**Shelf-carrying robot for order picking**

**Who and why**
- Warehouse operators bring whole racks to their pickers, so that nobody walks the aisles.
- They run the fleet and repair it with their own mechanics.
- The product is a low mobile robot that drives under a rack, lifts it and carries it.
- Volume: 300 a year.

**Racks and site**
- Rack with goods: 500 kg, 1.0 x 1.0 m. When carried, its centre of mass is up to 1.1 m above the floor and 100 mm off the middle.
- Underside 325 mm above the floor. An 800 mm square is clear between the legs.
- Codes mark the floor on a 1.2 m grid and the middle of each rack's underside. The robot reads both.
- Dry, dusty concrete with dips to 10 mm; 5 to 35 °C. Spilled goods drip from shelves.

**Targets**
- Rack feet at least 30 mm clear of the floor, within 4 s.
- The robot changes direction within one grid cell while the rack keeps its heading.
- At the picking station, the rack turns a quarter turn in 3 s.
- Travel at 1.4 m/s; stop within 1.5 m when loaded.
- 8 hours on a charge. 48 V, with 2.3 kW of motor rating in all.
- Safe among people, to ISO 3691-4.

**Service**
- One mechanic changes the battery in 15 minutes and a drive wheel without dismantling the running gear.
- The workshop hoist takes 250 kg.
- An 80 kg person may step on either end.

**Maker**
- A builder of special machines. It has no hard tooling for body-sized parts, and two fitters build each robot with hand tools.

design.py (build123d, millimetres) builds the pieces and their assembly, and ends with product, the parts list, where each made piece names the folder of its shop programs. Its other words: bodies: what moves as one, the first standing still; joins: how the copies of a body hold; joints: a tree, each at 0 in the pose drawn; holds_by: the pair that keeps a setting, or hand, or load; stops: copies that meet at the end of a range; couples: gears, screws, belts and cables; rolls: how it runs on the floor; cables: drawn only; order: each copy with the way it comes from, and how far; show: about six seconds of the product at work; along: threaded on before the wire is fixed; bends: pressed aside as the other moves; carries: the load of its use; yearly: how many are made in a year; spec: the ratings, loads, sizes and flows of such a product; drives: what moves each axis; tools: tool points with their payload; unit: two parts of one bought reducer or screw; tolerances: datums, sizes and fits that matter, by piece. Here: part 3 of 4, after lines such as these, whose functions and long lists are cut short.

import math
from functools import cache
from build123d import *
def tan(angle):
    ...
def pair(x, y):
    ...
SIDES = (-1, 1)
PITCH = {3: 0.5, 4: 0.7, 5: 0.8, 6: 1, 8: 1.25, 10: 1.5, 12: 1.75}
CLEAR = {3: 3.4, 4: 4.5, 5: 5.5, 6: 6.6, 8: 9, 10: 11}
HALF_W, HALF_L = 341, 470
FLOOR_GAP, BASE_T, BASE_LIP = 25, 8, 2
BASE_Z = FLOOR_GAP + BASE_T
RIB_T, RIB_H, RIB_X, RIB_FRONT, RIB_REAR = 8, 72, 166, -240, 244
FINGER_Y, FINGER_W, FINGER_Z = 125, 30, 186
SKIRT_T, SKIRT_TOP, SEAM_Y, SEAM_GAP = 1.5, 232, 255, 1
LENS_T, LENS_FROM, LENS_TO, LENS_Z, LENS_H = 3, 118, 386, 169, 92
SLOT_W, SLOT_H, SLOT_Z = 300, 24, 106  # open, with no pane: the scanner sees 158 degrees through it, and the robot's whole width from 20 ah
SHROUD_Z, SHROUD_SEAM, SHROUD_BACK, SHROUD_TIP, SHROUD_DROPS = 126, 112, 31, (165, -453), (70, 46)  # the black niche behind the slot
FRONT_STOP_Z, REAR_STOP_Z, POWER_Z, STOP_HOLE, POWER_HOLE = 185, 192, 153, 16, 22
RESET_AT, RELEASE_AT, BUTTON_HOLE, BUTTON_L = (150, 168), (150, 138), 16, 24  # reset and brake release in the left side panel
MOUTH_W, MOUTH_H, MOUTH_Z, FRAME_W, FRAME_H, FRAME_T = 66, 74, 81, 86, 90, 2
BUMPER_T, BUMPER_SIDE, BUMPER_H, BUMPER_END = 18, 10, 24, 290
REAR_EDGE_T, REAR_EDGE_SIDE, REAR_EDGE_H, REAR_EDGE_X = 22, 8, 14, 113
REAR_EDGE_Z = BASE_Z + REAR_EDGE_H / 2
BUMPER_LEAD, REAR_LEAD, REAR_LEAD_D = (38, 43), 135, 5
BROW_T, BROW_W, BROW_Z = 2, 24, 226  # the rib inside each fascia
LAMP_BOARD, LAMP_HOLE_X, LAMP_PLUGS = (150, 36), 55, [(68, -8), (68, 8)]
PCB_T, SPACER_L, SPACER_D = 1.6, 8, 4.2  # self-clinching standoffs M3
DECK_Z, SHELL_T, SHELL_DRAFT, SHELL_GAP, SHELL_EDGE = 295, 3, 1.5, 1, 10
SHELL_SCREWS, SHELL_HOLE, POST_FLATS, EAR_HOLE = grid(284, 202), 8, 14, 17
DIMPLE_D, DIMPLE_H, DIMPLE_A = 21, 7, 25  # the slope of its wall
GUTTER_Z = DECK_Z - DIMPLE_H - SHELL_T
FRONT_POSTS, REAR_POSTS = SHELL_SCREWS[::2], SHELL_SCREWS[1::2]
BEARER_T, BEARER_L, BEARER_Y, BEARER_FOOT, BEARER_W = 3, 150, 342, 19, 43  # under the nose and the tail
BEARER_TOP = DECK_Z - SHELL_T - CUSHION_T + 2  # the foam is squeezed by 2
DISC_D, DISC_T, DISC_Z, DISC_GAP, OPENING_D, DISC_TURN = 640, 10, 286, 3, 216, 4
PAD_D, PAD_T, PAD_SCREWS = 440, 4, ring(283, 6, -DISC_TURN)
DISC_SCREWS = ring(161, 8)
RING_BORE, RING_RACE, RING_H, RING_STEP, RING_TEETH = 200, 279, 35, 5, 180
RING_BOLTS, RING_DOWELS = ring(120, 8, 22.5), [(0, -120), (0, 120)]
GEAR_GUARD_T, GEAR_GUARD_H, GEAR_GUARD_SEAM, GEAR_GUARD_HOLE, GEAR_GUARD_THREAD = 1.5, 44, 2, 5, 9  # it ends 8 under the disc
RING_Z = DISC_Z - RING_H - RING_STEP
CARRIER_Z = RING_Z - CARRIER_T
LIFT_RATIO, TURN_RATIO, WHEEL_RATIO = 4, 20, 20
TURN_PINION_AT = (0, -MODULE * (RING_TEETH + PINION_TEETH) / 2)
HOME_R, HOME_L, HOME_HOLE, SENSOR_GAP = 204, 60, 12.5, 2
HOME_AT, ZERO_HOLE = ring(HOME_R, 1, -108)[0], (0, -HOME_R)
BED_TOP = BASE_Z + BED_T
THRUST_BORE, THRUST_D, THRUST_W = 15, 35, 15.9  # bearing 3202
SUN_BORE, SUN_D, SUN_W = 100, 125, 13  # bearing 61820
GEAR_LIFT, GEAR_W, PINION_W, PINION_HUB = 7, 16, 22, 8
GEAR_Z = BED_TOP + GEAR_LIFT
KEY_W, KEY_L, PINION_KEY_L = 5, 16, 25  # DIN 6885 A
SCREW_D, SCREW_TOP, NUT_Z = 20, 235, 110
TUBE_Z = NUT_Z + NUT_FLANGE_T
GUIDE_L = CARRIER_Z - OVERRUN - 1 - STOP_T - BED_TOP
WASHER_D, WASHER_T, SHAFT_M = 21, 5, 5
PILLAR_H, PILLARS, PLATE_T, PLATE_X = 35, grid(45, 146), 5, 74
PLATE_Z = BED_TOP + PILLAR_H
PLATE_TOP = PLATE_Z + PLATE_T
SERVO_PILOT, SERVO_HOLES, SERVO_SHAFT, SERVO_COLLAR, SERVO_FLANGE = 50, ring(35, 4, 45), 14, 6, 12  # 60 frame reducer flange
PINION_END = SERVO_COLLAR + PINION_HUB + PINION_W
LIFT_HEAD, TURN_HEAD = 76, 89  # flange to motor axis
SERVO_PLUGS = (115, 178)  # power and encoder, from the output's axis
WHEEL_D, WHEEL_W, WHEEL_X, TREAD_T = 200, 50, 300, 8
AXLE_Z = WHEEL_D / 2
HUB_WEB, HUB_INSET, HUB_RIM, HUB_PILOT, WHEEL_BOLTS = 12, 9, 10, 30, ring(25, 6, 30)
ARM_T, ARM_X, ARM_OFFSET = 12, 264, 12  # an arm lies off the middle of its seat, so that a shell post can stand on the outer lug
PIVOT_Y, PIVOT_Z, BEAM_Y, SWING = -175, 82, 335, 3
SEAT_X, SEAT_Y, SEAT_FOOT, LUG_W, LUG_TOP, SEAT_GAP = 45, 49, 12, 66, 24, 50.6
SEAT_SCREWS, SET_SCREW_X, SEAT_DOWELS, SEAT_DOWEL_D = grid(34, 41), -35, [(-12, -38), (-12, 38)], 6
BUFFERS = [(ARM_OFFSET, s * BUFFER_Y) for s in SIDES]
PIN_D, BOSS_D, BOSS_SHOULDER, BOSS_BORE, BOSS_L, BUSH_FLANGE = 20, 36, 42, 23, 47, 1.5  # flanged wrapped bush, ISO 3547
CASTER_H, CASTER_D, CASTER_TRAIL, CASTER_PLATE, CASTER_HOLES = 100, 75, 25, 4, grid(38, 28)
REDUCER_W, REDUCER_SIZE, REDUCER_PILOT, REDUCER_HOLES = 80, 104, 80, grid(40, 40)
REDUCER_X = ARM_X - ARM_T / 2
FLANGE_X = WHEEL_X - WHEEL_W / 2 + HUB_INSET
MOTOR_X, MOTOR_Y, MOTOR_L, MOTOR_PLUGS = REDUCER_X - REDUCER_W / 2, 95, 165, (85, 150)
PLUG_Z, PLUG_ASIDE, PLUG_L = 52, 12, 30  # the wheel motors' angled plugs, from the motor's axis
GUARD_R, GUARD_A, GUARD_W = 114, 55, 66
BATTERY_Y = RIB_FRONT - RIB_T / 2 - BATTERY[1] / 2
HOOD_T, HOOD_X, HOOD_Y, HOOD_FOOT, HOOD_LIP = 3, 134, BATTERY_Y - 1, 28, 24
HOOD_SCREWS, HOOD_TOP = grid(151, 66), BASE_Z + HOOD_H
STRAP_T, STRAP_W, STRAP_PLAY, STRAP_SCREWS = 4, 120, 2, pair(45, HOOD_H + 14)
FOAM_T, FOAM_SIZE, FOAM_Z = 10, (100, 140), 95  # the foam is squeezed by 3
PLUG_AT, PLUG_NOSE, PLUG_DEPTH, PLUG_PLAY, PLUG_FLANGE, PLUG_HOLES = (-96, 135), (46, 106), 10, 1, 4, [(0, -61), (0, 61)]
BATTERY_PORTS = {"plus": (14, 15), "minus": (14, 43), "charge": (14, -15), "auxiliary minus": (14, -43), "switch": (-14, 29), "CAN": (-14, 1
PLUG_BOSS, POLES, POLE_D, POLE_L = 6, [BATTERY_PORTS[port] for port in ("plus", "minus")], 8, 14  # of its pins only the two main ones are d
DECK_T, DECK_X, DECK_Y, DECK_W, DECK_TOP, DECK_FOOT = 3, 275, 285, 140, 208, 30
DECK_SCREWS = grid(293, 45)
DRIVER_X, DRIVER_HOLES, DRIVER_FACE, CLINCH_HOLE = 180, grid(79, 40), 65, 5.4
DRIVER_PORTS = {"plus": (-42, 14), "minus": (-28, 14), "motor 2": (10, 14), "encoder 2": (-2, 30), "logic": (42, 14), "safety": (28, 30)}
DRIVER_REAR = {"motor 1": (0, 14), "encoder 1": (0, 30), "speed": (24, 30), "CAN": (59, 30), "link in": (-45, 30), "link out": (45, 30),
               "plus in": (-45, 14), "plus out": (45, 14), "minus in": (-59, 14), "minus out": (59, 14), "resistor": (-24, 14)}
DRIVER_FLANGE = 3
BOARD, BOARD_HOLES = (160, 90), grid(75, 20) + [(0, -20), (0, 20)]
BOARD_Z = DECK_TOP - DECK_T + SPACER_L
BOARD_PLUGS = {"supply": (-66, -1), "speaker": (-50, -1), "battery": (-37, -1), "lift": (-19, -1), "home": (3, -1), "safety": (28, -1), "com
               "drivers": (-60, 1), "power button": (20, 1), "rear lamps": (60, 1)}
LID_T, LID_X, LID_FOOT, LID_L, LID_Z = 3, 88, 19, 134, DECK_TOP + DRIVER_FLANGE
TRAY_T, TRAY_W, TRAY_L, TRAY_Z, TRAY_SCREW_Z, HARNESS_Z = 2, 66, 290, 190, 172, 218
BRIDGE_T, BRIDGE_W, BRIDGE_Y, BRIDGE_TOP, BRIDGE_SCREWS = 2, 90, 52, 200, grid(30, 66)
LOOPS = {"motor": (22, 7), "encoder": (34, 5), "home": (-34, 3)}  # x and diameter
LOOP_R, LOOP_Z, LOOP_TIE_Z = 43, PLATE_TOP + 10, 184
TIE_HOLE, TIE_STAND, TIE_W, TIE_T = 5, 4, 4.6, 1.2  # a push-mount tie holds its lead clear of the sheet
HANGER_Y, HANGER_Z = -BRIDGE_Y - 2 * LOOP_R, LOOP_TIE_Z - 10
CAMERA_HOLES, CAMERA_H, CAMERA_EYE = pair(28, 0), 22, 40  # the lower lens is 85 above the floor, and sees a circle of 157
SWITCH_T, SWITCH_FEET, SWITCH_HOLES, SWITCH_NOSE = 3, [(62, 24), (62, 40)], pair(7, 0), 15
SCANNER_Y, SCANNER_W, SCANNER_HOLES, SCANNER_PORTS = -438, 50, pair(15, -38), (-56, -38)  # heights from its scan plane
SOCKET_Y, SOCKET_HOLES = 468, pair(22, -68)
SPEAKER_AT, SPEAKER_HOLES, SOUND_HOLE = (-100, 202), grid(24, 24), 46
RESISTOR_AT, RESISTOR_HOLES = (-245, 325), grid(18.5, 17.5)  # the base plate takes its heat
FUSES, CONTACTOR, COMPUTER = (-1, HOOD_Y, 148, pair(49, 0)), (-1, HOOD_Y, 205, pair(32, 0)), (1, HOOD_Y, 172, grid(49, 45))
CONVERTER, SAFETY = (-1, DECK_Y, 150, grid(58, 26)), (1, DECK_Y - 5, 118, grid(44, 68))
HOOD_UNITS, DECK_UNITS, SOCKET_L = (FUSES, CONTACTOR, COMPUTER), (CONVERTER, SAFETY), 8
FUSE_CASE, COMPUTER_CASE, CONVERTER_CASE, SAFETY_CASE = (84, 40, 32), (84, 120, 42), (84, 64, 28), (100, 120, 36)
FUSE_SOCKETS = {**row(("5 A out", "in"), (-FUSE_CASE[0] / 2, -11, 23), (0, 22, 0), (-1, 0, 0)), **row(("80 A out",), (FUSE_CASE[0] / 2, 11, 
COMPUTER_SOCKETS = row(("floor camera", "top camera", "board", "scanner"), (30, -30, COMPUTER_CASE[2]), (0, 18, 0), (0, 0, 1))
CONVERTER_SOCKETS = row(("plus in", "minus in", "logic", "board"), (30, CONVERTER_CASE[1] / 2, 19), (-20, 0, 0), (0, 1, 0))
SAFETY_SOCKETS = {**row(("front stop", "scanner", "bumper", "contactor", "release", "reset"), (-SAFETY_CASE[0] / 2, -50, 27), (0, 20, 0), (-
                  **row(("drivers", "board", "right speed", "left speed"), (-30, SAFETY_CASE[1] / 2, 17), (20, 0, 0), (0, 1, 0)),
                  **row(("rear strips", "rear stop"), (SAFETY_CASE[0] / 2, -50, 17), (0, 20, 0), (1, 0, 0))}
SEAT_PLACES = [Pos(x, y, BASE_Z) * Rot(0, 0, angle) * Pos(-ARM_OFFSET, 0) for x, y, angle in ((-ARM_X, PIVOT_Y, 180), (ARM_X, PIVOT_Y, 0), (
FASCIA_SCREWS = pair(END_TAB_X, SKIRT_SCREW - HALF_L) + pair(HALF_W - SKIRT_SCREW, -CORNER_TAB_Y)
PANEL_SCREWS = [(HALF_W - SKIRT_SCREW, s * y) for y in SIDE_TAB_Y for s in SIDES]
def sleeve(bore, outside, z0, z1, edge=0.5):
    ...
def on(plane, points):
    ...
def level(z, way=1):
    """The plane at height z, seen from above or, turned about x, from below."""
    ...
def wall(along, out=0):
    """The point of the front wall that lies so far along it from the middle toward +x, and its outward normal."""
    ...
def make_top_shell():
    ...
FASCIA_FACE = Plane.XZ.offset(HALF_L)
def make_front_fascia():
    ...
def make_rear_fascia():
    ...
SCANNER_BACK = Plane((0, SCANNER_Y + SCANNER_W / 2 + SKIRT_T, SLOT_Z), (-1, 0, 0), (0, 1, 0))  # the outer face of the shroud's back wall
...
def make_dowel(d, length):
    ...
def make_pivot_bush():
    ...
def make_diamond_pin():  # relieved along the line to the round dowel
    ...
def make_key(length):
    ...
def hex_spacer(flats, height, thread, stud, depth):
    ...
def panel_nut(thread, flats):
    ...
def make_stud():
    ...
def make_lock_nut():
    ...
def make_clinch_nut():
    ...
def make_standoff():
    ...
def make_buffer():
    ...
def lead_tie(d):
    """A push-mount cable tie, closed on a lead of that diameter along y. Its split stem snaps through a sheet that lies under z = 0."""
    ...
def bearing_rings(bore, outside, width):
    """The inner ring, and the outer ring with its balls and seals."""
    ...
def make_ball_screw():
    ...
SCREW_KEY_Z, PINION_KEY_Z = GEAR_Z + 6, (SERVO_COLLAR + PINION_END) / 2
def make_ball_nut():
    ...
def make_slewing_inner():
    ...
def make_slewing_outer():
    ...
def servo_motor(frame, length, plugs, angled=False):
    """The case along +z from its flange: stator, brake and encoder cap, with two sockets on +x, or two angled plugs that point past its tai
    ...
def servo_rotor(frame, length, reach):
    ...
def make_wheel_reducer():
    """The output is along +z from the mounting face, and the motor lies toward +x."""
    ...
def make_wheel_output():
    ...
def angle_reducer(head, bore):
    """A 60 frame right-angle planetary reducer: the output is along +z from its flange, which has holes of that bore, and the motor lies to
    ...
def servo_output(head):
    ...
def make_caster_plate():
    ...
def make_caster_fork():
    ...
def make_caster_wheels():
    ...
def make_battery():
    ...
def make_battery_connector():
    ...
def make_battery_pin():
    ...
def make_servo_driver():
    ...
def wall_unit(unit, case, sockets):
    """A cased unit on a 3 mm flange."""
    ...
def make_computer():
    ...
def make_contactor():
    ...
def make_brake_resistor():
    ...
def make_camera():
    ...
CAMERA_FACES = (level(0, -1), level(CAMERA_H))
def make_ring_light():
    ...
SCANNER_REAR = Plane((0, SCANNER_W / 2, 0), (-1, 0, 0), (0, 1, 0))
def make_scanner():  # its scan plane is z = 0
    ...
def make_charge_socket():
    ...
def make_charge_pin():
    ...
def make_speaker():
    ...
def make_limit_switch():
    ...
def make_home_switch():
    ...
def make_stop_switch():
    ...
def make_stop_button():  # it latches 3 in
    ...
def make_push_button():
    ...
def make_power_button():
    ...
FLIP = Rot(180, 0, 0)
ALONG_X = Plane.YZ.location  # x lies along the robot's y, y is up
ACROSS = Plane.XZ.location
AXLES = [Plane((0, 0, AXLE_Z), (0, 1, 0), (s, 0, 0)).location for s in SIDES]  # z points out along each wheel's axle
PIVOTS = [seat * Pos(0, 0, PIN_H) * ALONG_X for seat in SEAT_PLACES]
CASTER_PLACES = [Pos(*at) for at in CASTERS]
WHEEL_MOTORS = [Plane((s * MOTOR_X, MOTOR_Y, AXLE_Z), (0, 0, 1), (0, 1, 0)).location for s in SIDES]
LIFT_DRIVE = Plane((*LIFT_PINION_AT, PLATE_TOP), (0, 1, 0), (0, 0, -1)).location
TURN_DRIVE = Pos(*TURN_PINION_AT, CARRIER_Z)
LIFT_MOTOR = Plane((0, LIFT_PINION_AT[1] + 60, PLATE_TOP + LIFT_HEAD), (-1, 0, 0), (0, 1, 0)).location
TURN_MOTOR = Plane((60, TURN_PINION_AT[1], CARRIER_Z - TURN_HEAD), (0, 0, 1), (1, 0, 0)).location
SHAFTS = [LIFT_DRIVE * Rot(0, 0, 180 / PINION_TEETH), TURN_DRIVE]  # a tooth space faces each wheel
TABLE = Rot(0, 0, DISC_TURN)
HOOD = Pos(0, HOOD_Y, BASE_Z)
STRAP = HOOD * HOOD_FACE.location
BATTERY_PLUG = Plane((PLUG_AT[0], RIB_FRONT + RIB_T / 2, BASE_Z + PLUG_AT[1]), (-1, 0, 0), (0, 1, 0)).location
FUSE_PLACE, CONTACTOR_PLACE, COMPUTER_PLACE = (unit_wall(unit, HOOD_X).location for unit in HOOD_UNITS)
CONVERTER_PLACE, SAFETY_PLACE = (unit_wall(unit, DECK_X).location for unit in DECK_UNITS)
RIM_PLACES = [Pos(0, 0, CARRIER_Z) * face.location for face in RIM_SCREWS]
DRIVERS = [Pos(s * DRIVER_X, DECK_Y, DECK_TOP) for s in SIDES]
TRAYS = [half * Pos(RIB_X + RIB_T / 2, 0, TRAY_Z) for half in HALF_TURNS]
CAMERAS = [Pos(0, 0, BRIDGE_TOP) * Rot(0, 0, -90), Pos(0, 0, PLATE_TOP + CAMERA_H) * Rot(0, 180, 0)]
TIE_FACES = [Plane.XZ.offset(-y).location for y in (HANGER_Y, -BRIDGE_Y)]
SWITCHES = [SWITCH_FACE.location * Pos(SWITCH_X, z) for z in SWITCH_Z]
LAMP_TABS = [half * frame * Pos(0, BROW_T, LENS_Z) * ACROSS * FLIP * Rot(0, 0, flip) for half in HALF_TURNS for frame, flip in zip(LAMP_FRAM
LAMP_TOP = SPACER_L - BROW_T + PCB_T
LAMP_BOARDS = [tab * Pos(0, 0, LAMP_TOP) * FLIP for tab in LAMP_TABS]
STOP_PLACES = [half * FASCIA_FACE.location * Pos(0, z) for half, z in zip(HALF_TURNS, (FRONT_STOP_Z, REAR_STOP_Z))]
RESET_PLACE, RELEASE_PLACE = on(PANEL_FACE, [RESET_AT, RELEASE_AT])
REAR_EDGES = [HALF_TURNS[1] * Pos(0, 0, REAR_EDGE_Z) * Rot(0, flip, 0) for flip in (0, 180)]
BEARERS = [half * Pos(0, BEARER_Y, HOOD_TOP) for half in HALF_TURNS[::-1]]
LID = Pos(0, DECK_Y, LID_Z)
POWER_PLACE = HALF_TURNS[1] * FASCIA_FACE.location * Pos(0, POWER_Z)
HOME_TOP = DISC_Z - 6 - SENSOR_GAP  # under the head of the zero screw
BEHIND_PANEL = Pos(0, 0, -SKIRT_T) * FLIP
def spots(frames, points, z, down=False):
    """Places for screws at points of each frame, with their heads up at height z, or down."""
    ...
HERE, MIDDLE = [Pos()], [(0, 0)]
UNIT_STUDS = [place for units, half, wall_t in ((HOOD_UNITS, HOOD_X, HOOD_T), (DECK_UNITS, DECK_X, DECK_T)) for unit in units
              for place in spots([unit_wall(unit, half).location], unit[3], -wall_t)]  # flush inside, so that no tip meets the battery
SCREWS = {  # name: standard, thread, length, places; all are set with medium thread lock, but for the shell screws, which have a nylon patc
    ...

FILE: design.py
    "Disc screw": ("ISO10642", 8, 25, spots([TABLE], DISC_SCREWS, DISC_Z + DISC_T)),
    "Pad screw": ("ISO10642", 4, 12, spots([TABLE], PAD_SCREWS, DISC_Z + DISC_T + PAD_T - 1.5)),
    "Zero screw": ("ISO4762", 6, 10, spots([TABLE], [ZERO_HOLE], DISC_Z, True)),
    "Bracket screw": ("ISO7380", 4, 8, spots(HERE, BRIDGE_SCREWS, PLATE_TOP + BRIDGE_T) + spots(HERE, SWITCH_FEET, PLATE_TOP + SWITCH_T)),
    "Camera screw": ("ISO7380", 4, 8, spots(CAMERAS[:1], CAMERA_HOLES, -BRIDGE_T, True)),
    "Floor camera screw": ("ISO7380", 4, 12, spots(CAMERAS[1:], CAMERA_HOLES, CAMERA_H + PLATE_T)),
    "Switch screw": ("ISO4762", 3, 20, spots(SWITCHES, SWITCH_HOLES, 16)),
    "Hood screw": ("ISO4762", 6, 10, spots([HOOD], HOOD_SCREWS, HOOD_T)),
    "Deck screw": ("ISO4762", 6, 10, spots([Pos(0, DECK_Y, BASE_Z)], DECK_SCREWS, DECK_T)),
    "Driver screw": ("ISO7380", 4, 12, spots(DRIVERS[:1], DRIVER_HOLES[:2], DRIVER_FLANGE) + spots(DRIVERS[1:], DRIVER_HOLES[2:], DRIVER_FLANGE) + spots([LID], LID_SCREWS, LID_T)),
    "Board screw": ("ISO7380", 3, 6, spots([Pos(0, DECK_Y, BOARD_Z)], BOARD_HOLES, PCB_T) + spots(LAMP_TABS, pair(LAMP_HOLE_X, 0), LAMP_TOP)),
    "Tray screw": ("ISO7380", 5, 10, spots([tray * ALONG_X for tray in TRAYS], pair(FINGER_Y, TRAY_SCREW_Z - TRAY_Z), TRAY_T)),
    "Scanner screw": ("ISO7380", 4, 8, spots([SCANNER_BACK.location], SCANNER_HOLES, 0)),
    "Strap screw": ("ISO7380", 4, 12, spots([STRAP], STRAP_SCREWS, STRAP_T)),
    "Connector screw": ("ISO7380", 4, 10, spots([BATTERY_PLUG], PLUG_HOLES, PLUG_FLANGE)),
    "Guard screw": ("ISO7380", 4, 8, spots(RIM_PLACES, MIDDLE, GEAR_GUARD_T)),
    "Socket screw": ("ISO4762", 6, 12, spots([Pos(0, SOCKET_Y)], SOCKET_HOLES, BASE_Z + 6)),
    "Speaker screw": ("ISO7380", 4, 8, spots([Pos(*SPEAKER_AT)], SPEAKER_HOLES, BASE_Z + 3)),
    "Resistor screw": ("ISO7380", 4, 8, spots([Pos(*RESISTOR_AT)], RESISTOR_HOLES, BASE_Z + 3)),
    "Skirt screw": ("ISO7380", 5, 8, spots(HALF_TURNS, FASCIA_SCREWS + PANEL_SCREWS, BASE_Z + SKIRT_T)),
    "Post screw": ("ISO4026", 6, 20, spots(HERE, FRONT_POSTS, SEAT_TOP + 11) + spots(HERE, REAR_POSTS, BASE_Z + 12)),
    "Shell screw": ("ISO7380", 4, 12, spots(HERE, SHELL_SCREWS, DECK_Z - DIMPLE_H + 1)),
}


def screws(name):
    *size, places = SCREWS[name]
    return [place * make_screw(*size) for place in places]


def copies(piece, places):
    return [place * piece for place in places]


def loop_ties(lead):
    x, d = LOOPS[lead]
    return copies(lead_tie(d), spots(TIE_FACES, [(x, LOOP_TIE_Z)], 0))


def raised(places, z):
    return [place * Pos(0, 0, z) for place in places]


if __name__ == "__main__":
    thrust_inner, thrust_outer = bearing_rings(THRUST_BORE, THRUST_D, THRUST_W)
    sun_inner, sun_outer = bearing_rings(SUN_BORE, SUN_D, SUN_W)
    servo, servo_shaft = servo_motor(60, 135, [z - 60 for z in SERVO_PLUGS]), servo_rotor(60, 135, 47.5)
    assembly = Compound(children=[
        Pos(0, 0, FLOOR_GAP) * make_base_plate(),  # Base plate-1
        *copies(make_side_rib(), [Pos(s * RIB_X, 0, BASE_Z) * ALONG_X for s in SIDES]),  # Side rib
        Pos(0, RIB_FRONT, BASE_Z) * ACROSS * make_front_rib(),  # Front rib-1
        Pos(0, RIB_REAR, BASE_Z) * ACROSS * make_rear_rib(),  # Rear rib-1
        *copies(make_pivot_seat(), SEAT_PLACES),  # Pivot seat
        *copies(make_dowel(SEAT_DOWEL_D, BASE_T + SEAT_FOOT), spots(SEAT_PLACES, SEAT_DOWELS, -BASE_T)),  # Seat dowel
        *copies(make_pivot_pin(), PIVOTS),  # Pivot pin
        *copies(make_pivot_boss(), PIVOTS),  # Pivot boss
        *copies(make_pivot_bush(), [pivot * way * Pos(0, 0, BOSS_L / 2) for pivot in PIVOTS for way in (Pos(), FLIP)]),  # Pivot bush
        *copies(make_buffer(), spots(SEAT_PLACES, BUFFERS, SEAT_FOOT)),  # Buffer
        *copies(make_rocker_arm(), [Pos(s * ARM_X, 0) * ALONG_X for s in SIDES]),  # Rocker arm
        *copies(make_rocker_foot(), [place * Pos(0, 0, CASTER_H) * half for place, half in zip(CASTER_PLACES, HALF_TURNS[::-1])]),  # Rocker foot
        Pos(0, BEAM_Y) * ACROSS * make_caster_beam(),  # Caster beam-1
        *copies(make_beam_foot(), raised(CASTER_PLACES[2:], CASTER_H)),  # Beam foot
        *copies(make_caster_plate(), CASTER_PLACES),  # Caster plate
        *copies(make_caster_fork(), CASTER_PLACES),  # Caster fork
        *copies(make_caster_wheels(), [place * Pos(0, CASTER_TRAIL, CASTER_D / 2) * ALONG_X for place in CASTER_PLACES]),  # Caster wheels
        *copies(make_wheel_reducer(), raised(AXLES, REDUCER_X)),  # Wheel reducer
        *copies(make_wheel_output(), raised(AXLES, REDUCER_X)),  # Wheel output flange
        *copies(servo_motor(80, MOTOR_L, MOTOR_PLUGS, True), WHEEL_MOTORS),  # Wheel motor
        *copies(servo_rotor(80, MOTOR_L, MOTOR_Y - 40.5), WHEEL_MOTORS),  # Wheel motor rotor
        *copies(make_wheel_hub(), raised(AXLES, WHEEL_X - WHEEL_W / 2)),  # Wheel hub
        *copies(make_wheel_tread(), raised(AXLES, WHEEL_X - WHEEL_W / 2)),  # Wheel tread
        Pos(0, 0, BASE_Z) * make_lift_bed(),  # Lift bed-1
        *copies(thrust_inner, raised(SCREW_FRAMES, BED_TOP - THRUST_W)),  # Screw bearing inner ring
        *copies(thrust_outer, raised(SCREW_FRAMES, BED_TOP - THRUST_W)),  # Screw bearing outer ring
        *copies(make_bearing_cover(), raised(SCREW_FRAMES, BED_TOP)),  # Bearing cover
        Pos(0, 0, BED_TOP) * make_sun_hub(),  # Sun hub-1
        Pos(0, 0, GEAR_Z) * sun_inner,  # Sun bearing inner ring-1
        Pos(0, 0, GEAR_Z) * sun_outer,  # Sun bearing outer ring-1
        Pos(0, 0, GEAR_Z) * make_sun_gear(),  # Sun gear-1
        *copies(make_screw_gear(), raised(SCREW_FRAMES, GEAR_Z)),  # Screw gear
        *copies(make_ball_screw(), SCREW_FRAMES),  # Ball screw
        *copies(make_ball_nut(), raised(POST_FRAMES[:4], NUT_Z)),  # Ball nut
        *copies(make_key(KEY_L), spots(SCREW_FRAMES, [(THRUST_BORE / 2 - 3, 0)], SCREW_KEY_Z)),  # Key
        *copies(make_key(PINION_KEY_L), spots(SHAFTS, [(SERVO_SHAFT / 2 - 3, 0)], PINION_KEY_Z)),  # Pinion key
        *copies(make_shaft_cap(), raised(SCREW_FRAMES, BED_TOP - THRUST_W - WASHER_T) + raised(SHAFTS, PINION_END)),  # Shaft cap
        *copies(make_pinion(), raised(SHAFTS, SERVO_COLLAR + PINION_HUB)),  # Pinion
        *copies(make_guide_rod(), raised(POST_FRAMES[4:], BED_TOP)),  # Guide rod
        *copies(make_guide_collar(), raised(POST_FRAMES[4:], BED_TOP)),  # Guide collar
        *copies(make_guide_bush(), raised(POST_FRAMES[4:], NUT_Z)),  # Guide bush
        *copies(make_lift_stop(), raised(POST_FRAMES[4:], BED_TOP + GUIDE_L)),  # Lift stop
        *copies(make_lift_post(), raised(POST_FRAMES, TUBE_Z)),  # Lift post
        *copies(hex_spacer(10, PILLAR_H, 6, 9, 14), spots(HERE, PILLARS, BED_TOP)),  # Plate pillar
        Pos(0, 0, PLATE_Z) * make_drive_plate(),  # Drive plate-1
        LIFT_DRIVE * angle_reducer(LIFT_HEAD, CLEAR[5]),  # Lift reducer-1
        SHAFTS[0] * servo_output(LIFT_HEAD),  # Lift output shaft-1
        LIFT_MOTOR * servo,  # Lift motor-1
        LIFT_MOTOR * servo_shaft,  # Lift motor rotor-1
        Pos(0, 0, CARRIER_Z) * make_lift_carrier(),  # Lift carrier-1
        Pos(0, 0, CARRIER_Z) * make_gear_guard(),  # Gear guard-1
        TURN_DRIVE * angle_reducer(TURN_HEAD, 5),  # Turn reducer-1
        SHAFTS[1] * servo_output(TURN_HEAD),  # Turn output shaft-1
        TURN_MOTOR * servo,  # Turn motor-1
        TURN_MOTOR * servo_shaft,  # Turn motor rotor-1
        Pos(*RING_DOWELS[0], CARRIER_Z) * make_dowel(8, 24),  # Ring dowel-1
        Pos(*RING_DOWELS[1], CARRIER_Z) * make_diamond_pin(),  # Diamond pin-1
        Pos(0, 0, RING_Z) * make_slewing_inner(),  # Slewing inner ring-1
        Pos(0, 0, RING_Z) * TABLE * make_slewing_outer(),  # Slewing gear ring-1
        Pos(0, 0, RING_Z) * make_camera_well(),  # Camera well-1
        Pos(0, 0, WELL_FLOOR_Z) * make_well_floor(),  # Well floor-1
        Pos(0, 0, DISC_Z) * TABLE * make_turntable_disc(),  # Turntable disc-1
        Pos(0, 0, DISC_Z + DISC_T) * TABLE * make_turntable_pad(),  # Turntable pad-1
        Pos(*HOME_AT, HOME_TOP) * make_home_switch(),  # Home switch-1
        *copies(panel_nut(12, 17), [Pos(*HOME_AT, RING_Z), Pos(*HOME_AT, CARRIER_Z) * FLIP]),  # Home switch nut
        Pos(0, 0, PLATE_TOP) * make_camera_bridge(),  # Camera bridge-1
        *loop_ties("motor"),  # Motor lead tie
        *loop_ties("encoder"),  # Encoder lead tie
        *loop_ties("home"),  # Home lead tie
        *copies(make_camera(), CAMERAS),  # Code camera
        *copies(make_ring_light(), CAMERAS),  # Ring light
        Pos(0, 0, PLATE_TOP) * make_switch_bracket(),  # Switch bracket-1
        *copies(make_limit_switch(), SWITCHES),  # Lift limit switch
        Pos(0, BATTERY_Y, BASE_Z) * make_battery(),  # Battery-1
        BATTERY_PLUG * make_battery_connector(),  # Battery connector-1
        *copies(make_battery_pin(), spots([BATTERY_PLUG], POLES, 0)),  # Battery pin
        HOOD * make_battery_hood(),  # Battery hood-1
        STRAP * make_battery_strap(),  # Battery strap-1
        STRAP * Pos(0, FOAM_Z, -FOAM_T) * make_battery_pad(),  # Battery pad-1
        *copies(make_clinch_nut(), spots([STRAP], STRAP_SCREWS, -HOOD_T, True)),  # Strap nut
        CONVERTER_PLACE * wall_unit(CONVERTER, CONVERTER_CASE, CONVERTER_SOCKETS),  # Converter-1
        FUSE_PLACE * wall_unit(FUSES, FUSE_CASE, FUSE_SOCKETS),  # Fuse box-1
        CONTACTOR_PLACE * make_contactor(),  # Contactor-1
        COMPUTER_PLACE * make_computer(),  # Computer-1
        SAFETY_PLACE * wall_unit(SAFETY, SAFETY_CASE, SAFETY_SOCKETS),  # Safety controller-1
        Pos(*RESISTOR_AT, BASE_Z) * make_brake_resistor(),  # Brake resistor-1
        *copies(make_stud(), UNIT_STUDS),  # Unit stud
        *copies(make_lock_nut(), raised(UNIT_STUDS, HOOD_T + 3)),  # Unit nut
        Pos(0, DECK_Y, BASE_Z) * make_electronics_deck(),  # Electronics deck-1
        *copies(make_clinch_nut(), spots(DRIVERS, DRIVER_HOLES, -DECK_T, True)),  # Driver nut
        *copies(make_servo_driver(), DRIVERS),  # Servo driver
        *copies(make_standoff(), spots([Pos(0, DECK_Y)], BOARD_HOLES, DECK_TOP - DECK_T) + spots(LAMP_TABS, pair(LAMP_HOLE_X, 0), -BROW_T)),  # Board spacer
        Pos(0, DECK_Y, BOARD_Z) * make_control_board(),  # Control board-1
        LID * make_board_lid(),  # Board lid-1
        *copies(make_shell_bearer(), BEARERS),  # Shell bearer
        *copies(make_shell_cushion(), spots(BEARERS, [(0, BEARER_T + BEARER_W / 2)], BEARER_TOP - HOOD_TOP)),  # Shell cushion
        *copies(make_cable_tray(), TRAYS),  # Cable tray
        Pos(0, SCANNER_Y, SLOT_Z) * make_scanner(),  # Laser scanner-1
        Pos(0, SOCKET_Y, BASE_Z) * make_charge_socket(),  # Charging socket-1
        *copies(make_charge_pin(), [Pos(0, SOCKET_Y - 56, MOUTH_Z + s * 13) * Rot(-90, 0, 0) for s in SIDES]),  # Charging pin
        Pos(*SPEAKER_AT, BASE_Z) * make_speaker(),  # Speaker-1
        Pos() * make_front_fascia(),  # Front fascia-1
        HALF_TURNS[1] * make_rear_fascia(),  # Rear fascia-1
        Pos(0, 0, SHROUD_Z) * make_scanner_shroud(),  # Scanner shroud-1
        HALF_TURNS[1] * FASCIA_FACE.location * Pos(0, MOUTH_Z) * make_mouth_frame(),  # Mouth frame-1
        *copies(make_side_panel(), HALF_TURNS),  # Side panel
        *copies(make_wheel_guard(), [axle * Pos(0, 0, x) * Rot(0, 0, 90 - GUARD_A) for axle in AXLES[1:] for x in (HALF_W - SKIRT_T - GUARD_W, SKIRT_T - HALF_W)]),  # Wheel guard
        *copies(make_fascia_rib(), raised(HALF_TURNS, BROW_Z + BROW_T)),  # Fascia rib
        *copies(make_lens(), [half * Pos(0, 0, LENS_Z) * Rot(0, flip, 0) for half in HALF_TURNS for flip in (180, 0)]),  # Lamp lens
        *copies(make_lamp_board(), LAMP_BOARDS),  # Lamp board
        *copies(make_stop_switch(), STOP_PLACES),  # Emergency stop switch
        *copies(make_stop_button(), STOP_PLACES),  # Emergency stop button
        *copies(panel_nut(STOP_HOLE, 20), [place * BEHIND_PANEL for place in STOP_PLACES]),  # Stop switch nut
        POWER_PLACE * make_power_button(),  # Power button-1
        POWER_PLACE * BEHIND_PANEL * panel_nut(POWER_HOLE, 26),  # Power button nut-1
        RELEASE_PLACE * make_push_button(),  # Brake release button-1
        RELEASE_PLACE * BEHIND_PANEL * panel_nut(BUTTON_HOLE, 20),  # Release button nut-1
        RESET_PLACE * make_push_button(),  # Reset button-1
        RESET_PLACE * BEHIND_PANEL * panel_nut(BUTTON_HOLE, 20),  # Reset button nut-1
        Pos() * make_bumper(),  # Bumper strip-1
        *copies(make_rear_bumper(), REAR_EDGES),  # Rear bumper strip
        *copies(make_shell_post(), spots(HERE, REAR_POSTS, BASE_Z)),  # Shell post
        *copies(make_front_shell_post(), spots(HERE, FRONT_POSTS, SEAT_TOP)),  # Front shell post
        Pos(0, 0, GUTTER_Z) * make_gutter(),  # Gutter-1
        Pos() * make_top_shell(),  # Top shell-1
        *copies(turned(sleeve(4.3, 12, 0, 1, 0.1)), spots(HERE, SHELL_SCREWS, DECK_Z - DIMPLE_H)),  # Shell washer
        *screws("Seat screw"),  # Seat screw
        *screws("Pin set screw"),  # Pin set screw
        *screws("Reducer screw"),  # Reducer screw
        *screws("Wheel screw"),  # Wheel screw
        *screws("Caster screw"),  # Caster screw
        *screws("Bed screw"),  # Bed screw
        *screws("Cover screw"),  # Cover screw
        *screws("Shaft screw"),  # Shaft screw
        *screws("Nut screw"),  # Nut screw
        *screws("Guide screw"),  # Guide screw
        *screws("Stop screw"),  # Stop screw
        *screws("Plate screw"),  # Plate screw
        *screws("Lift motor screw"),  # Lift motor screw
        *screws("Turn motor screw"),  # Turn motor screw
        *screws("Carrier screw"),  # Carrier screw
        *screws("Ring screw"),  # Ring screw
        *screws("Well screw"),  # Well screw
        *screws("Disc screw"),  # Disc screw
        *screws("Pad screw"),  # Pad screw
        *screws("Zero screw"),  # Zero screw
        *screws("Bracket screw"),  # Bracket screw
        *screws("Camera screw"),  # Camera screw
        *screws("Floor camera screw"),  # Floor camera screw
        *screws("Switch screw"),  # Switch screw
        *screws("Hood screw"),  # Hood screw
        *screws("Deck screw"),  # Deck screw
        *screws("Driver screw"),  # Driver screw
        *screws("Board screw"),  # Board screw
        *screws("Tray screw"),  # Tray screw
        *screws("Scanner screw"),  # Scanner screw
        *screws("Strap screw"),  # Strap screw
        *screws("Connector screw"),  # Connector screw
        *screws("Guard screw"),  # Guard screw
        *screws("Socket screw"),  # Socket screw
        *screws("Speaker screw"),  # Speaker screw
        *screws("Resistor screw"),  # Resistor screw
        *screws("Skirt screw"),  # Skirt screw
        *screws("Post screw"),  # Post screw
        *screws("Shell screw"),  # Shell screw
    ])

# ======================================================================== Product
def named(name, *numbers):
    return [f"{name}-{k}" for k in numbers]


def each(name, count=None):
    return named(name, *range(1, (count or len(SCREWS[name][3])) + 1))


def share(name, index, count):
    """The copies that belong to the index-th of several like places."""
    return named(name, *range((index - 1) * count + 1, index * count + 1))


def made(name, material, finish, **more):
    return {name: {"folder": name.lower().replace(" ", "_"), "material": material, "finish": finish, **more}}

def female(d, plane, points, depth, pitch=None):
    return [{"male": False, "d": d, "pitch": pitch or PITCH[d], "from": tuple(place.position), "to": tuple((place * Pos(0, 0, -depth)).position)} for place in on(plane, points)]


def male(d, z0, z1, pitch=None):
    return [{"male": True, "d": d, "pitch": pitch or PITCH[d], "from": (0, 0, z0), "to": (0, 0, z1)}]


def bought(name, what, material, finish, grams, threads=None):
    return {name: {"bought": what, "material": material, "finish": finish, "grams": grams, **({"threads": threads} if threads else {})}}


def put(names, way=(0, 0, 1), travel=320):
    return {"put": [names] if isinstance(names, str) else names, "from": way, "travel": travel}


def group(name, first, *steps):
    return {"group": name, "steps": [{"put": [first] if isinstance(first, str) else first}, *steps]}


def way_of(place, axis=(0, 0, 1)):
    return tuple(round(v, 6) for v in (place * Pos(*axis)).position - place.position)


def cable(d, colour, *route):
    """A cable along straight runs between corners, bent at four diameters, or at a corner's fourth number.

    A body's name begins a run that moves with it; between two runs the cable hangs free.
    """
    runs = [] if isinstance(route[0], str) else [("chassis", [])]
    for item in route:
        if isinstance(item, str):
            runs.append((item, []))
        else:
            runs[-1][1].append((Vector(*item[:3]), item[3] if len(item) > 3 else 4 * d))
    through = []
    for body, bends in runs:
        corners, radii = zip(*bends)
        ways = [(b - a).normalized() for a, b in zip(corners, corners[1:])]
        points = [(corners[0], ways[0])]
        for at, radius, a, b in zip(corners[1:], radii[1:], ways, ways[1:]):
            reach = radius * tan(a.get_angle(b) / 2)
            points += [(at - a * reach, a), (at + b * reach, b)] if reach > 0.1 else []
        points.append((corners[-1], ways[-1]))
        apart = points[:1] + [p for p, q in zip(points[1:], points[2:]) if min((p[0] - q[0]).length, (p[0] - corners[0]).length) > 2] + points[-1:]
        through += [[body, [round(v, 2) for v in at], [round(v, 4) for v in way]] for at, way in apart]
    return {"d": d, "finish": f"{colour} rubber", "through": through}


def to_driver(side, port, run):
    x, z = {**DRIVER_PORTS, **DRIVER_REAR}[port]
    out = 1 if port in DRIVER_REAR else -1
    return [(side * DRIVER_X + x, DECK_Y + out * (DRIVER_FACE + r), DECK_TOP + z) for r in (run, 0)]


def to_board(plug, y, aside=0):
    """From y, level and into the plug at the board's edge."""
    x, edge = BOARD_PLUGS[plug]
    return [(x + aside, y, HARNESS_Z), (x + aside, DECK_Y + edge * BOARD[1] / 2, HARNESS_Z)]


def to_unit(place, socket, run):
    foot, way = socket
    return [tuple((place * Pos(foot + way * (SOCKET_L + r))).position) for r in (run, 0)]


def to_safety(socket, run=52):
    return to_unit(SAFETY_PLACE, SAFETY_SOCKETS[socket], run)


def to_computer(socket, run=56):
    return to_unit(COMPUTER_PLACE, COMPUTER_SOCKETS[socket], run)


def to_converter(socket, x, run):
    """Rearward between the shell post and the driver, and down into a socket on the converter's top."""
    above, mouth = to_unit(CONVERTER_PLACE, CONVERTER_SOCKETS[socket], run)
    return [(x, above[1] - 40, above[2]), above, mouth]


def front_loop(z, x):
    """The slack over the left front caster, which lets the front fascia be swung aside with its leads plugged in."""
    return [(185, -400, z), (292, -350, z), (292, -290, z), (x, -290, z)]


def lift_loop(lead, z_in, z_out):
    """Down the carrier's hanger, round a hanging U and up the camera bridge. Between its ties on these two, the U rolls as the lift moves."""
    x, d = LOOPS[lead]
    front = HANGER_Y - TIE_STAND - d / 2
    rear = front + 2 * LOOP_R
    return [(x, front, z_in), (x, front, LOOP_Z, LOOP_R), (x, front + LOOP_R, LOOP_Z), "chassis", (x, rear, LOOP_TIE_Z), (x, rear, z_out)]


def turn_cable(lead, colour, plug, z_in, z_out):
    """Up from its socket on the turn motor, round its service loop, out between two lift posts, and along the left tray to its driver."""
    socket, d = (plug, TURN_PINION_AT[1]), LOOPS[lead][1]
    loop, driver = lift_loop(lead, z_in, z_out), to_driver(1, f"{lead} 2", 80)
    x = driver[0][0]
    return cable(d, colour, "carrier", (*socket, 187), (*socket, z_in), *loop, (x, *loop[-1][1:]), *lane(x, d, -5, 80), *driver)


def tray_to_safety(x, d, y, socket):
    """Along a lane of the left tray, out and down at y, and into a socket on the safety controller's front."""
    mouth = to_safety(socket)[1]
    *along, corner = lane(x, d, -170, y)
    return [*along, corner, (270, y, corner[2]), (mouth[0], y, mouth[2]), mouth]


def to_rear_bumper(side, run):
    return [(side * p.X, -p.Y, REAR_EDGE_Z) for p in (wall(REAR_LEAD, -5 - r)[0] for r in (run, 0))]


def to_lamp(index, plug, run):
    return [tuple((LAMP_BOARDS[index] * Pos(*LAMP_PLUGS[plug], -r)).position) for r in (run, 0)]


def from_battery(port, run):
    return [tuple((BATTERY_PLUG * Pos(*BATTERY_PORTS[port], PLUG_FLANGE + PLUG_BOSS + r)).position) for r in (0, run)]


def lane(x, d, *ys):
    """Points on the floor of a cable tray."""
    return [(x, y, TRAY_Z + d / 2 + 0.5) for y in ys]


def wheel_cables(side, rocker):
    """Both leave their plugs rearward, hang in a bow under the deck, and turn up behind it into the driver's rear face."""
    (x0, power), (x1, encoder) = ((side * MOTOR_X + s * PLUG_ASIDE, MOTOR_Y + y + PLUG_L) for s, y in zip(SIDES, MOTOR_PLUGS))
    z = AXLE_Z + PLUG_Z
    return [cable(8, "orange", rocker, (x0, power, z), (x0, power + 16, z), "chassis", (x0 - side * 8, 384, 186), *to_driver(side, "motor 1", 34)),
            cable(5, "green", rocker, (x1, encoder, z), (x1, encoder + 10, z), "chassis", (x1 - side * 8, 399, 190), *to_driver(side, "encoder 1", 49))]


STEEL, BLACK, ZINC = "mild steel S235", "black paint", "zinc steel"
PLATE, ALLOY, FRAME = "structural steel S355", "aluminium 6061-T6", "dark grey paint"
WHEEL_UNIT = "right-angle planetary gearbox 20:1 with 80 frame servo motor 48 V 750 W 2.4 N m 3000 rpm, two-channel safety encoder and brake 2.4 N m"
LIFT_UNIT, TURN_UNIT = (f"right-angle planetary gearbox {ratio}:1 with 60 frame servo motor 48 V 400 W 1.27 N m 3000 rpm, absolute multi-turn encoder and brake 1.5 N m"
                        for ratio in (LIFT_RATIO, TURN_RATIO))
CASTER, BALL_SCREW = "twin-wheel swivel caster 75 mm, polyurethane, 300 kg", "ball screw 2005 with flange nut, end machined, 20 x 5"
SLEWING = "four-point slewing ring bearing 200 x 364 x 40, sealed, outer gear module 2, 180 teeth, hardened"
THRUST, SUN_BEARING = "double-row angular contact ball bearing 3202 2RS, 15 x 35 x 15.9", "thin-section ball bearing 61820 2RS C3, 100 x 125 x 13"
CAMERA, STOP = "sealed code reading camera with lens and polarised LED ring light, PoE 4 W", "emergency stop switch 16 mm with a flat mushroom, 2 NC, 24 V 3 A"
SOCKET = "two-pole charging socket with guide funnel, 60 V 40 A"
DRAWER = "blind-mate drawer connector with floating insert, 60 V, 2 x 120 A, 3 x 30 A and 6 signal poles"
SHAFT_THREAD = female(SHAFT_M, level(PINION_END - 0.5), MIDDLE, 13)
UP, DOWN = (0, 0, 1), (0, 0, -1)
HANDS, RING_PINS = {1: "right", 2: "left"}, ["Ring dowel-1", "Diamond pin-1"]
LEAD_TIES = {f"{lead.capitalize()} lead tie": d for lead, (_, d) in LOOPS.items()}
HANGER_TIES, BRIDGE_TIES = ([f"{name}-{k}" for name in LEAD_TIES] for k in (1, 2))
CASTER_NAMES = ["right front", "left front", "right rear", "left rear"]


def pivot_parts(k):
    return named("Pivot boss", k) + share("Pivot bush", k, 2)


def caster_steps(k):
    return [put([f"Caster plate-{k}", f"Caster fork-{k}", f"Caster wheels-{k}"], DOWN, 40), put(share("Caster screw", k, 4), DOWN, 110)]


def bush_steps(k):
    axis = way_of(PIVOTS[k - 1])
    return [put(f"Pivot bush-{2 * k - 1}", axis, 40), put(f"Pivot bush-{2 * k}", tuple(-v for v in axis), 40)]


def rocker_steps(k):
    out, inward = (SIDES[k - 1], 0, 0), (-SIDES[k - 1], 0, 0)
    return [group(f"wheel {k}", f"Wheel hub-{k}", {"put": [f"Wheel tread-{k}"], "in_place": "poured"}),  # it is injected round the hub
            group(f"rocker {k}", f"Rocker arm-{k}", put(f"Pivot boss-{k}", inward, 60), put(f"Rocker foot-{k}", DOWN, 70), *bush_steps(k),
                  put([f"{part}-{k}" for part in ("Wheel reducer", "Wheel output flange", "Wheel motor", "Wheel motor rotor")], inward, 130),
                  put(share("Reducer screw", k, 4), out, 60), put(f"@wheel {k}", out, 60), put(share("Wheel screw", k, 6), out, 60), *caster_steps(k)),
            put(f"@rocker {k}")]


def servo_unit(k, name, way):
    """It gets its pinion on the bench, and goes in and comes out with it."""
    return group(f"{name.lower()} unit", [f"{name} {part}-1" for part in ("reducer", "output shaft", "motor", "motor rotor")], put(f"Pinion key-{k}", way_of(SHAFTS[k - 1], (1, 0, 0)), 12),
                 put(f"Pinion-{k}", way, 50), put(f"Shaft cap-{4 + k}", way, 30), put(f"Shaft screw-{4 + k}", way, 30))


def screw_steps(k):
    return [group(f"screw {k}", [f"Ball screw-{k}", f"Ball nut-{k}"], put(f"Lift post-{k}", UP, 130), put(share("Nut screw", k, 4), DOWN, 110),
                  put(f"Key-{k}", way_of(SCREW_FRAMES[k - 1], (1, 0, 0)), 30), put(f"Screw gear-{k}", DOWN, 60)),
            put(f"@screw {k}")]


def guide_steps(k):
    return [group(f"guide {k}", f"Guide bush-{k}", put(f"Lift post-{4 + k}", UP, 60), put(share("Nut screw", 4 + k, 4), DOWN, 40)), put(f"@guide {k}")]


def fascia_steps(k, name, welded, *more):
    out, inward = (0, SIDES[k - 1], 0), (0, -SIDES[k - 1], 0)
    lamps = (2 * k - 1, 2 * k)
    steps = [welded, group(f"rib {k}", f"Fascia rib-{k}", *[put(share("Board spacer", 3 + lamp, 2), way_of(LAMP_TABS[lamp - 1], DOWN), 20) for lamp in lamps]), put(f"@rib {k}", UP, 100)]
    for lamp in lamps:
        behind = way_of(LAMP_TABS[lamp - 1])
        steps += [{"put": [f"Lamp lens-{lamp}"], "path": [list(behind), [0, 0, -230]]},
                  put(f"Lamp board-{lamp}", behind, 40), put(share("Board screw", 3 + lamp, 2), behind, 30)]
    steps += [put([f"Emergency stop switch-{k}", f"Emergency stop button-{k}"], out, 60), put(f"Stop switch nut-{k}", inward, 60)]
    return [group(name, f"{name.capitalize()}-1", *steps, *more), put(f"@{name}")]


product = {
    "name": "Shelf-lifting warehouse robot",
    "yearly": 300,
    "pieces": {
        **made("Base plate", PLATE, BLACK), **made("Side rib", PLATE, BLACK), **made("Front rib", PLATE, BLACK), **made("Rear rib", PLATE, BLACK),
        **made("Battery strap", STEEL, BLACK), **made("Pivot seat", ALLOY, "aluminium"), **made("Pivot pin", "alloy steel 42CrMo4", "steel"),
        **made("Pivot boss", PLATE, FRAME), **made("Rocker arm", PLATE, FRAME),
        **made("Rocker foot", PLATE, FRAME), **made("Caster beam", PLATE, FRAME), **made("Beam foot", PLATE, FRAME),
        **made("Wheel hub", ALLOY, "aluminium"), **made("Wheel tread", "TPU", "#b8342a plastic"),
        **made("Lift bed", ALLOY, "aluminium"), **made("Bearing cover", STEEL, ZINC), **made("Sun hub", "steel C45", "blackened steel"), **made("Sun gear", "alloy steel 42CrMo4", "steel"),
        **made("Screw gear", "alloy steel 42CrMo4", "steel"), **made("Pinion", "alloy steel 42CrMo4", "steel"), **made("Shaft cap", PLATE, ZINC),
        **made("Guide rod", "hardened shaft steel", "steel"), **made("Guide bush", "phosphor bronze", "bronze"), **made("Lift stop", PLATE, ZINC), **made("Guide collar", ALLOY, "aluminium"),
        **made("Lift post", ALLOY, "aluminium"), **made("Drive plate", STEEL, ZINC), **made("Lift carrier", STEEL, "blackened steel"),
        **made("Camera well", ALLOY, BLACK), **made("Turntable disc", STEEL, "#34363a paint"), **made("Turntable pad", "rubber NBR", "black rubber"),
        **made("Camera bridge", STEEL, BLACK), **made("Switch bracket", STEEL, ZINC), **made("Battery hood", STEEL, ZINC), **made("Battery pad", "foam", "black foam"),
        **made("Electronics deck", STEEL, ZINC), **made("Cable tray", STEEL, ZINC), **made("Control board", "FR4", "green"), **made("Lamp board", "FR4", "white"),
        **made("Front fascia", "steel DC01", BLACK), **made("Rear fascia", "steel DC01", BLACK), **made("Side panel", "steel DC01", BLACK),
        **made("Wheel guard", "steel DC01", BLACK), **made("Fascia rib", "steel DC01", BLACK), **made("Lamp lens", "acrylic", "#dcf6ff plastic"),
        **made("Scanner shroud", "steel DC01", BLACK), **made("Well floor", STEEL, BLACK), **made("Gear guard", "steel DC01", BLACK), **made("Gutter", "ABS", "black plastic"), **made("Mouth frame", "steel DC01", BLACK),
        **made("Board lid", STEEL, ZINC), **made("Shell bearer", STEEL, ZINC), **made("Shell cushion", "foam", "black foam"),
        **made("Shell post", ALLOY, "aluminium"), **made("Front shell post", ALLOY, "aluminium"), **made("Top shell", "ABS", "#0a7fe0 paint"),
        **{name: {"bought": f"{standard} M{d}x{length}", **({"finish": "blackened steel"} if name in ("Disc screw", "Pad screw", "Zero screw", "Shell screw") else {})} for name, (standard, d, length, _) in SCREWS.items()},
        "Ring dowel": {"bought": "ISO2338 8x24"}, "Seat dowel": {"bought": f"ISO2338 {SEAT_DOWEL_D}x{BASE_T + SEAT_FOOT}"},
        **bought("Pivot bush", "PTFE-lined flanged wrapped bush ISO 3547, 20 x 23 x 21.5, self-lubricating", "steel", "tin", 19),
        **bought("Diamond pin", "diamond locating pin, head 10 x 10, shank 8 p6 x 11, hardened", "steel", "steel", 9),
        **bought("Shell washer", "large washer ISO 7093 M4, 4.3 x 12 x 1", "steel", "blackened steel", 0.8),
        **bought("Key", "parallel key DIN 6885 A 5 x 5 x 16", "steel", "steel", 3), **bought("Pinion key", "parallel key DIN 6885 A 5 x 5 x 25", "steel", "steel", 5),
        **bought("Buffer", "rubber buffer 16 x 8 with M5 stud", "rubber", "black rubber", 5, male(5, 0, -8)),
        **{name: {"bought": f"push-mount cable tie {TIE_W} wide for a {TIE_HOLE} mm hole, closed on {d} mm", "material": "PA6", "finish": "black plastic", "grams": 0.5} for name, d in LEAD_TIES.items()},
        **bought("Plate pillar", "hexagon spacer M6 x 35, male and female", "steel", ZINC, 22, male(6, 0, -9) + female(6, level(PILLAR_H), MIDDLE, 14)),
        "Board spacer": {"bought": f"STANDOFF M3x{SPACER_L}"}, "Driver nut": {"bought": "CLINCH M4"}, "Strap nut": {"bought": "CLINCH M4"}, "Unit stud": {"bought": "STUD M4x12"}, "Unit nut": {"bought": "ISO10511 M4"},
        **bought("Caster plate", CASTER, "steel", ZINC, 400), **bought("Caster fork", CASTER, "steel", ZINC, 480), **bought("Caster wheels", CASTER, "polyurethane", "#b8342a plastic", 420),
        **bought("Wheel reducer", WHEEL_UNIT, "aluminium", "aluminium", 3600, female(10, level(0), REDUCER_HOLES, 20)),
        **bought("Wheel output flange", WHEEL_UNIT, "steel", "steel", 1700, female(8, level(FLANGE_X - REDUCER_X), WHEEL_BOLTS, 17)),
        **bought("Wheel motor", WHEEL_UNIT, "aluminium", BLACK, 2600), **bought("Wheel motor rotor", WHEEL_UNIT, "steel", "steel", 900),
        **bought("Lift reducer", LIFT_UNIT, "aluminium", "aluminium", 1250), **bought("Lift output shaft", LIFT_UNIT, "steel", "steel", 400, SHAFT_THREAD),
        **bought("Lift motor", LIFT_UNIT, "aluminium", BLACK, 1350), **bought("Lift motor rotor", LIFT_UNIT, "steel", "steel", 450),
        **bought("Turn reducer", TURN_UNIT, "aluminium", "aluminium", 1450, female(5, level(0), SERVO_HOLES, 12)), **bought("Turn output shaft", TURN_UNIT, "steel", "steel", 450, SHAFT_THREAD),
        **bought("Turn motor", TURN_UNIT, "aluminium", BLACK, 1350), **bought("Turn motor rotor", TURN_UNIT, "steel", "steel", 450),
        **bought("Screw bearing inner ring", THRUST, "steel", "steel", 22), **bought("Screw bearing outer ring", THRUST, "steel", "steel", 44),
        **bought("Sun bearing inner ring", SUN_BEARING, "steel", "steel", 120), **bought("Sun bearing outer ring", SUN_BEARING, "steel", "steel", 190),
        **bought("Ball screw", BALL_SCREW, "steel", "steel", 420, female(SHAFT_M, level(BED_TOP - THRUST_W + 0.5, -1), MIDDLE, 13)), **bought("Ball nut", BALL_SCREW, "steel", "steel", 330),
        **bought("Slewing inner ring", SLEWING, "steel", "blackened steel", 7300),
        **bought("Slewing gear ring", SLEWING, "steel", "blackened steel", 10600, female(8, level(RING_STEP + RING_H), DISC_SCREWS, 20)),
        **bought("Home switch", "inductive proximity switch M12 x 1, range 4 mm, 24 V PNP", "brass", "nickel", 25, male(12, 0, -HOME_L, 1)),
        **bought("Home switch nut", "sensor lock nut M12 x 1", "brass", "nickel", 4, female(12, level(4), MIDDLE, 4, 1)),
        **bought("Lift limit switch", "inductive proximity switch, block form, range 5 mm on all metals, 24 V PNP", "PBT", "yellow plastic", 20),
        **bought("Code camera", CAMERA, "aluminium", "#2c2e33 paint", 130, [thread for face in CAMERA_FACES for thread in female(4, face, CAMERA_HOLES, 9)]), **bought("Ring light", CAMERA, "PC", "white plastic", 5),
        **bought("Battery", "LiFePO4 battery 48 V 27 Ah 1300 Wh, 60 A lasting and 120 A for 10 s, with BMS, thermistors, charge port, switch input and CAN", "steel", "#3c4654 paint", 13500),
        **bought("Battery connector", DRAWER, "PA6", "black plastic", 140), **bought("Battery pin", DRAWER, "copper", "copper", 19),
        **bought("Converter", "DC/DC converter 48 V to 24 V 6.3 A 150 W", "aluminium", "aluminium", 260),
        **bought("Fuse box", "fuse box 58 V with slow fuses 80 A and 5 A", "PA6", "black plastic", 110),
        **bought("Contactor", "DC contactor 48 V 150 A with mirror contact and precharge resistor 47 ohm, coil 24 V 4 W", "PA6", "light grey plastic", 240),
        **bought("Safety controller", "two-channel safety controller 24 V 5 W with inputs for stop buttons, scanner, 8k2 edges, reset, brake release, contactor feedback and two encoders, "
                 "speed, direction and ramp monitors, and outputs for stop, torque off, release and scanner fields", "PC", "yellow plastic", 450),
        **bought("Brake resistor", "aluminium-housed brake resistor 2 ohm 100 W", "aluminium", "aluminium", 120),
        **bought("Computer", "fanless computer 24 V 20 W with PoE switch, inertial unit and Wi-Fi aerials", "aluminium", "#50565e paint", 650),
        **bought("Servo driver", "dual-axis servo driver 48 V 2 x 20 A, 60 A peak, CANopen, with 24 V logic supply, wired quick-stop input, safe torque off, "
                 "encoder pass-through, brake chopper, brake outputs and release input", "aluminium", "#50565e paint", 800),
        **bought("Laser scanner", "2D safety laser scanner 270 degrees, 24 V 4 W, with two stop outputs, four field-select inputs and Ethernet", "PC", "black plastic", 250,
                 female(4, SCANNER_REAR, SCANNER_HOLES, 9)),
        **bought("Charging socket", SOCKET, "PA6", "black plastic", 380), **bought("Charging pin", SOCKET, "copper", "copper", 13),
        **bought("Speaker", "voice alarm speaker 24 V 3 W", "ABS", "black plastic", 70),
        **bought("Emergency stop switch", STOP, "PA6", "black plastic", 18, male(STOP_HOLE, 0, -16, 1)), **bought("Emergency stop button", STOP, "PA6", "#e01b2c plastic", 7),
        **bought("Stop switch nut", "panel nut M16 x 1", "brass", "nickel", 5, female(STOP_HOLE, level(4), MIDDLE, 4, 1)),
        **bought("Power button", "stainless push button 22 mm, latching, two poles, 24 V 3 A", "stainless steel", "stainless steel", 35, male(POWER_HOLE, 0, -14, 1)),
        **bought("Power button nut", "panel nut M22 x 1", "brass", "nickel", 7, female(POWER_HOLE, level(4), MIDDLE, 4, 1)),
        **bought("Brake release button", "push button 16 mm, momentary (hold to release), two poles, 24 V 3 A", "stainless steel", "blackened steel", 18, male(BUTTON_HOLE, 0, -12, 1)),
        **bought("Reset button", "push button 16 mm, momentary, with blue ring lamp, 24 V 3 A", "stainless steel", "blackened steel", 18, male(BUTTON_HOLE, 0, -12, 1)),
        **bought("Release button nut", "panel nut M16 x 1", "brass", "nickel", 5, female(BUTTON_HOLE, level(4), MIDDLE, 4, 1)),
        **bought("Reset button nut", "panel nut M16 x 1", "brass", "nickel", 5, female(BUTTON_HOLE, level(4), MIDDLE, 4, 1)),
        **bought("Bumper strip", f"safety contact bumper {BUMPER_H} x {BUMPER_T}, shaped to the outline, 8k2 terminated", "rubber EPDM", "black rubber", 290),
        **bought("Rear bumper strip", f"safety contact bumper {REAR_EDGE_H} x {REAR_EDGE_T}, shaped to the outline, switching travel 2, with four-core lead", "rubber EPDM", "black rubber", 65),
    },
    "bodies": {
        "chassis": ["Base plate-1"],
        **{f"{hand} rocker": [f"{part}-{k}" for part in ("Rocker arm", "Rocker foot", "Wheel reducer", "Wheel motor", "Caster plate")] + pivot_parts(k)
           + share("Reducer screw", k, 4) + share("Caster screw", k, 4) for k, hand in HANDS.items()},
        **{f"{hand} wheel": [f"{part}-{k}" for part in ("Wheel hub", "Wheel tread", "Wheel output flange")] + share("Wheel screw", k, 6) for k, hand in HANDS.items()},
        **{f"{hand} rotor": named("Wheel motor rotor", k) for k, hand in HANDS.items()},
        "beam": ["Caster beam-1", *each("Beam foot", 2), *pivot_parts(3), *named("Caster plate", 3, 4), *share("Caster screw", 2, 8)],
        **{f"{name} fork": named("Caster fork", k) for k, name in enumerate(CASTER_NAMES, 1)},
        **{f"{name} caster": named("Caster wheels", k) for k, name in enumerate(CASTER_NAMES, 1)},
        **{f"screw {k}": [f"{part}-{k}" for part in ("Ball screw", "Screw gear", "Key", "Shaft cap", "Shaft screw", "Screw bearing inner ring")] for k in range(1, 5)},
        "sun": ["Sun gear-1", "Sun bearing outer ring-1"],
        "lift pinion": ["Pinion-1", "Lift output shaft-1", "Pinion key-1", "Shaft cap-5", "Shaft screw-5"],
        "lift rotor": ["Lift motor rotor-1"],
        "carrier": ["Lift carrier-1", "Gear guard-1", "Turn reducer-1", "Turn motor-1", "Slewing inner ring-1", "Camera well-1", "Well floor-1", "Home switch-1", *each("Home switch nut", 2),
                    *each("Ball nut", 4), *each("Guide bush", 2), *each("Lift post", 6), *RING_PINS, *HANGER_TIES,
                    *each("Nut screw"), *each("Carrier screw"), *each("Turn motor screw"), *each("Ring screw"), *each("Well screw"), *each("Guard screw")],
        "turn pinion": ["Pinion-2", "Turn output shaft-1", "Pinion key-2", "Shaft cap-6", "Shaft screw-6"],
        "turn rotor": ["Turn motor rotor-1"],
        "turntable": ["Turntable disc-1", "Turntable pad-1", "Slewing gear ring-1", *each("Disc screw"), *each("Pad screw"), "Zero screw-1"],
    },
    "joins": [  # plate: MIG plug welds in the slots, and fillets on the faces where nothing is mounted; sheet: TIG stitches
        *[[rib, "Base plate-1", "weld"] for rib in ("Side rib-1", "Side rib-2", "Front rib-1", "Rear rib-1")],
        *[[rib, side, "weld"] for rib in ("Front rib-1", "Rear rib-1") for side in each("Side rib", 2)],
        *[[f"{part}-{k}", f"Rocker arm-{k}", "weld"] for k in HANDS for part in ("Pivot boss", "Rocker foot")],
        *[[part, "Caster beam-1", "weld"] for part in ("Pivot boss-3", "Beam foot-1", "Beam foot-2")],
        *[[bush, f"Pivot boss-{k}", "press"] for k in (1, 2, 3) for bush in share("Pivot bush", k, 2)],
        *[[f"Wheel tread-{k}", f"Wheel hub-{k}", "overmould"] for k in HANDS],
        ["Sun hub-1", "Lift bed-1", "press"], ["Sun bearing inner ring-1", "Sun hub-1", "press"], ["Sun bearing outer ring-1", "Sun gear-1", "press"],
        *[[dowel, "Lift carrier-1", "press"] for dowel in RING_PINS], *[[dowel, "Base plate-1", "press"] for dowel in each("Seat dowel", len(BASE_DOWELS))],
        *[[part, "Battery hood-1", "press"] for part in share("Unit stud", 1, 8) + each("Strap nut", 2)],
        *[[part, "Electronics deck-1", "press"] for part in each("Driver nut", 8) + each("Board spacer", 6) + share("Unit stud", 2, 8)],
        *[[spacer, f"Fascia rib-{k}", "press"] for k in (1, 2) for lamp in (2 * k - 1, 2 * k) for spacer in share("Board spacer", 3 + lamp, 2)],
        *[[tie, "Well floor-1", "snap"] for tie in HANGER_TIES], *[[tie, "Camera bridge-1", "snap"] for tie in BRIDGE_TIES],
        ["Fascia rib-1", "Front fascia-1", "weld"], ["Fascia rib-2", "Rear fascia-1", "weld"], ["Scanner shroud-1", "Front fascia-1", "weld"], ["Mouth frame-1", "Rear fascia-1", "weld"],
        ["Shell bearer-1", "Battery hood-1", "weld"], ["Shell bearer-2", "Board lid-1", "weld"], *[[f"Shell cushion-{k}", f"Shell bearer-{k}", "glue"] for k in (1, 2)],
        *[[f"Wheel guard-{k}", f"Side panel-{k}", "weld"] for k in HANDS],
        # Lenses sit on elastic tape 0.5 thick, which takes up their growth with heat; the tape is not drawn
        *[[lens, fascia, "glue"] for k, fascia in ((1, "Front fascia-1"), (2, "Rear fascia-1")) for lens in share("Lamp lens", k, 2)],
        ["Turntable pad-1", "Turntable disc-1", "glue"], ["Battery pad-1", "Battery strap-1", "glue"], ["Bumper strip-1", "Front fascia-1", "glue"],
        *[[strip, "Rear fascia-1", "glue"] for strip in each("Rear bumper strip", 2)],
    ],
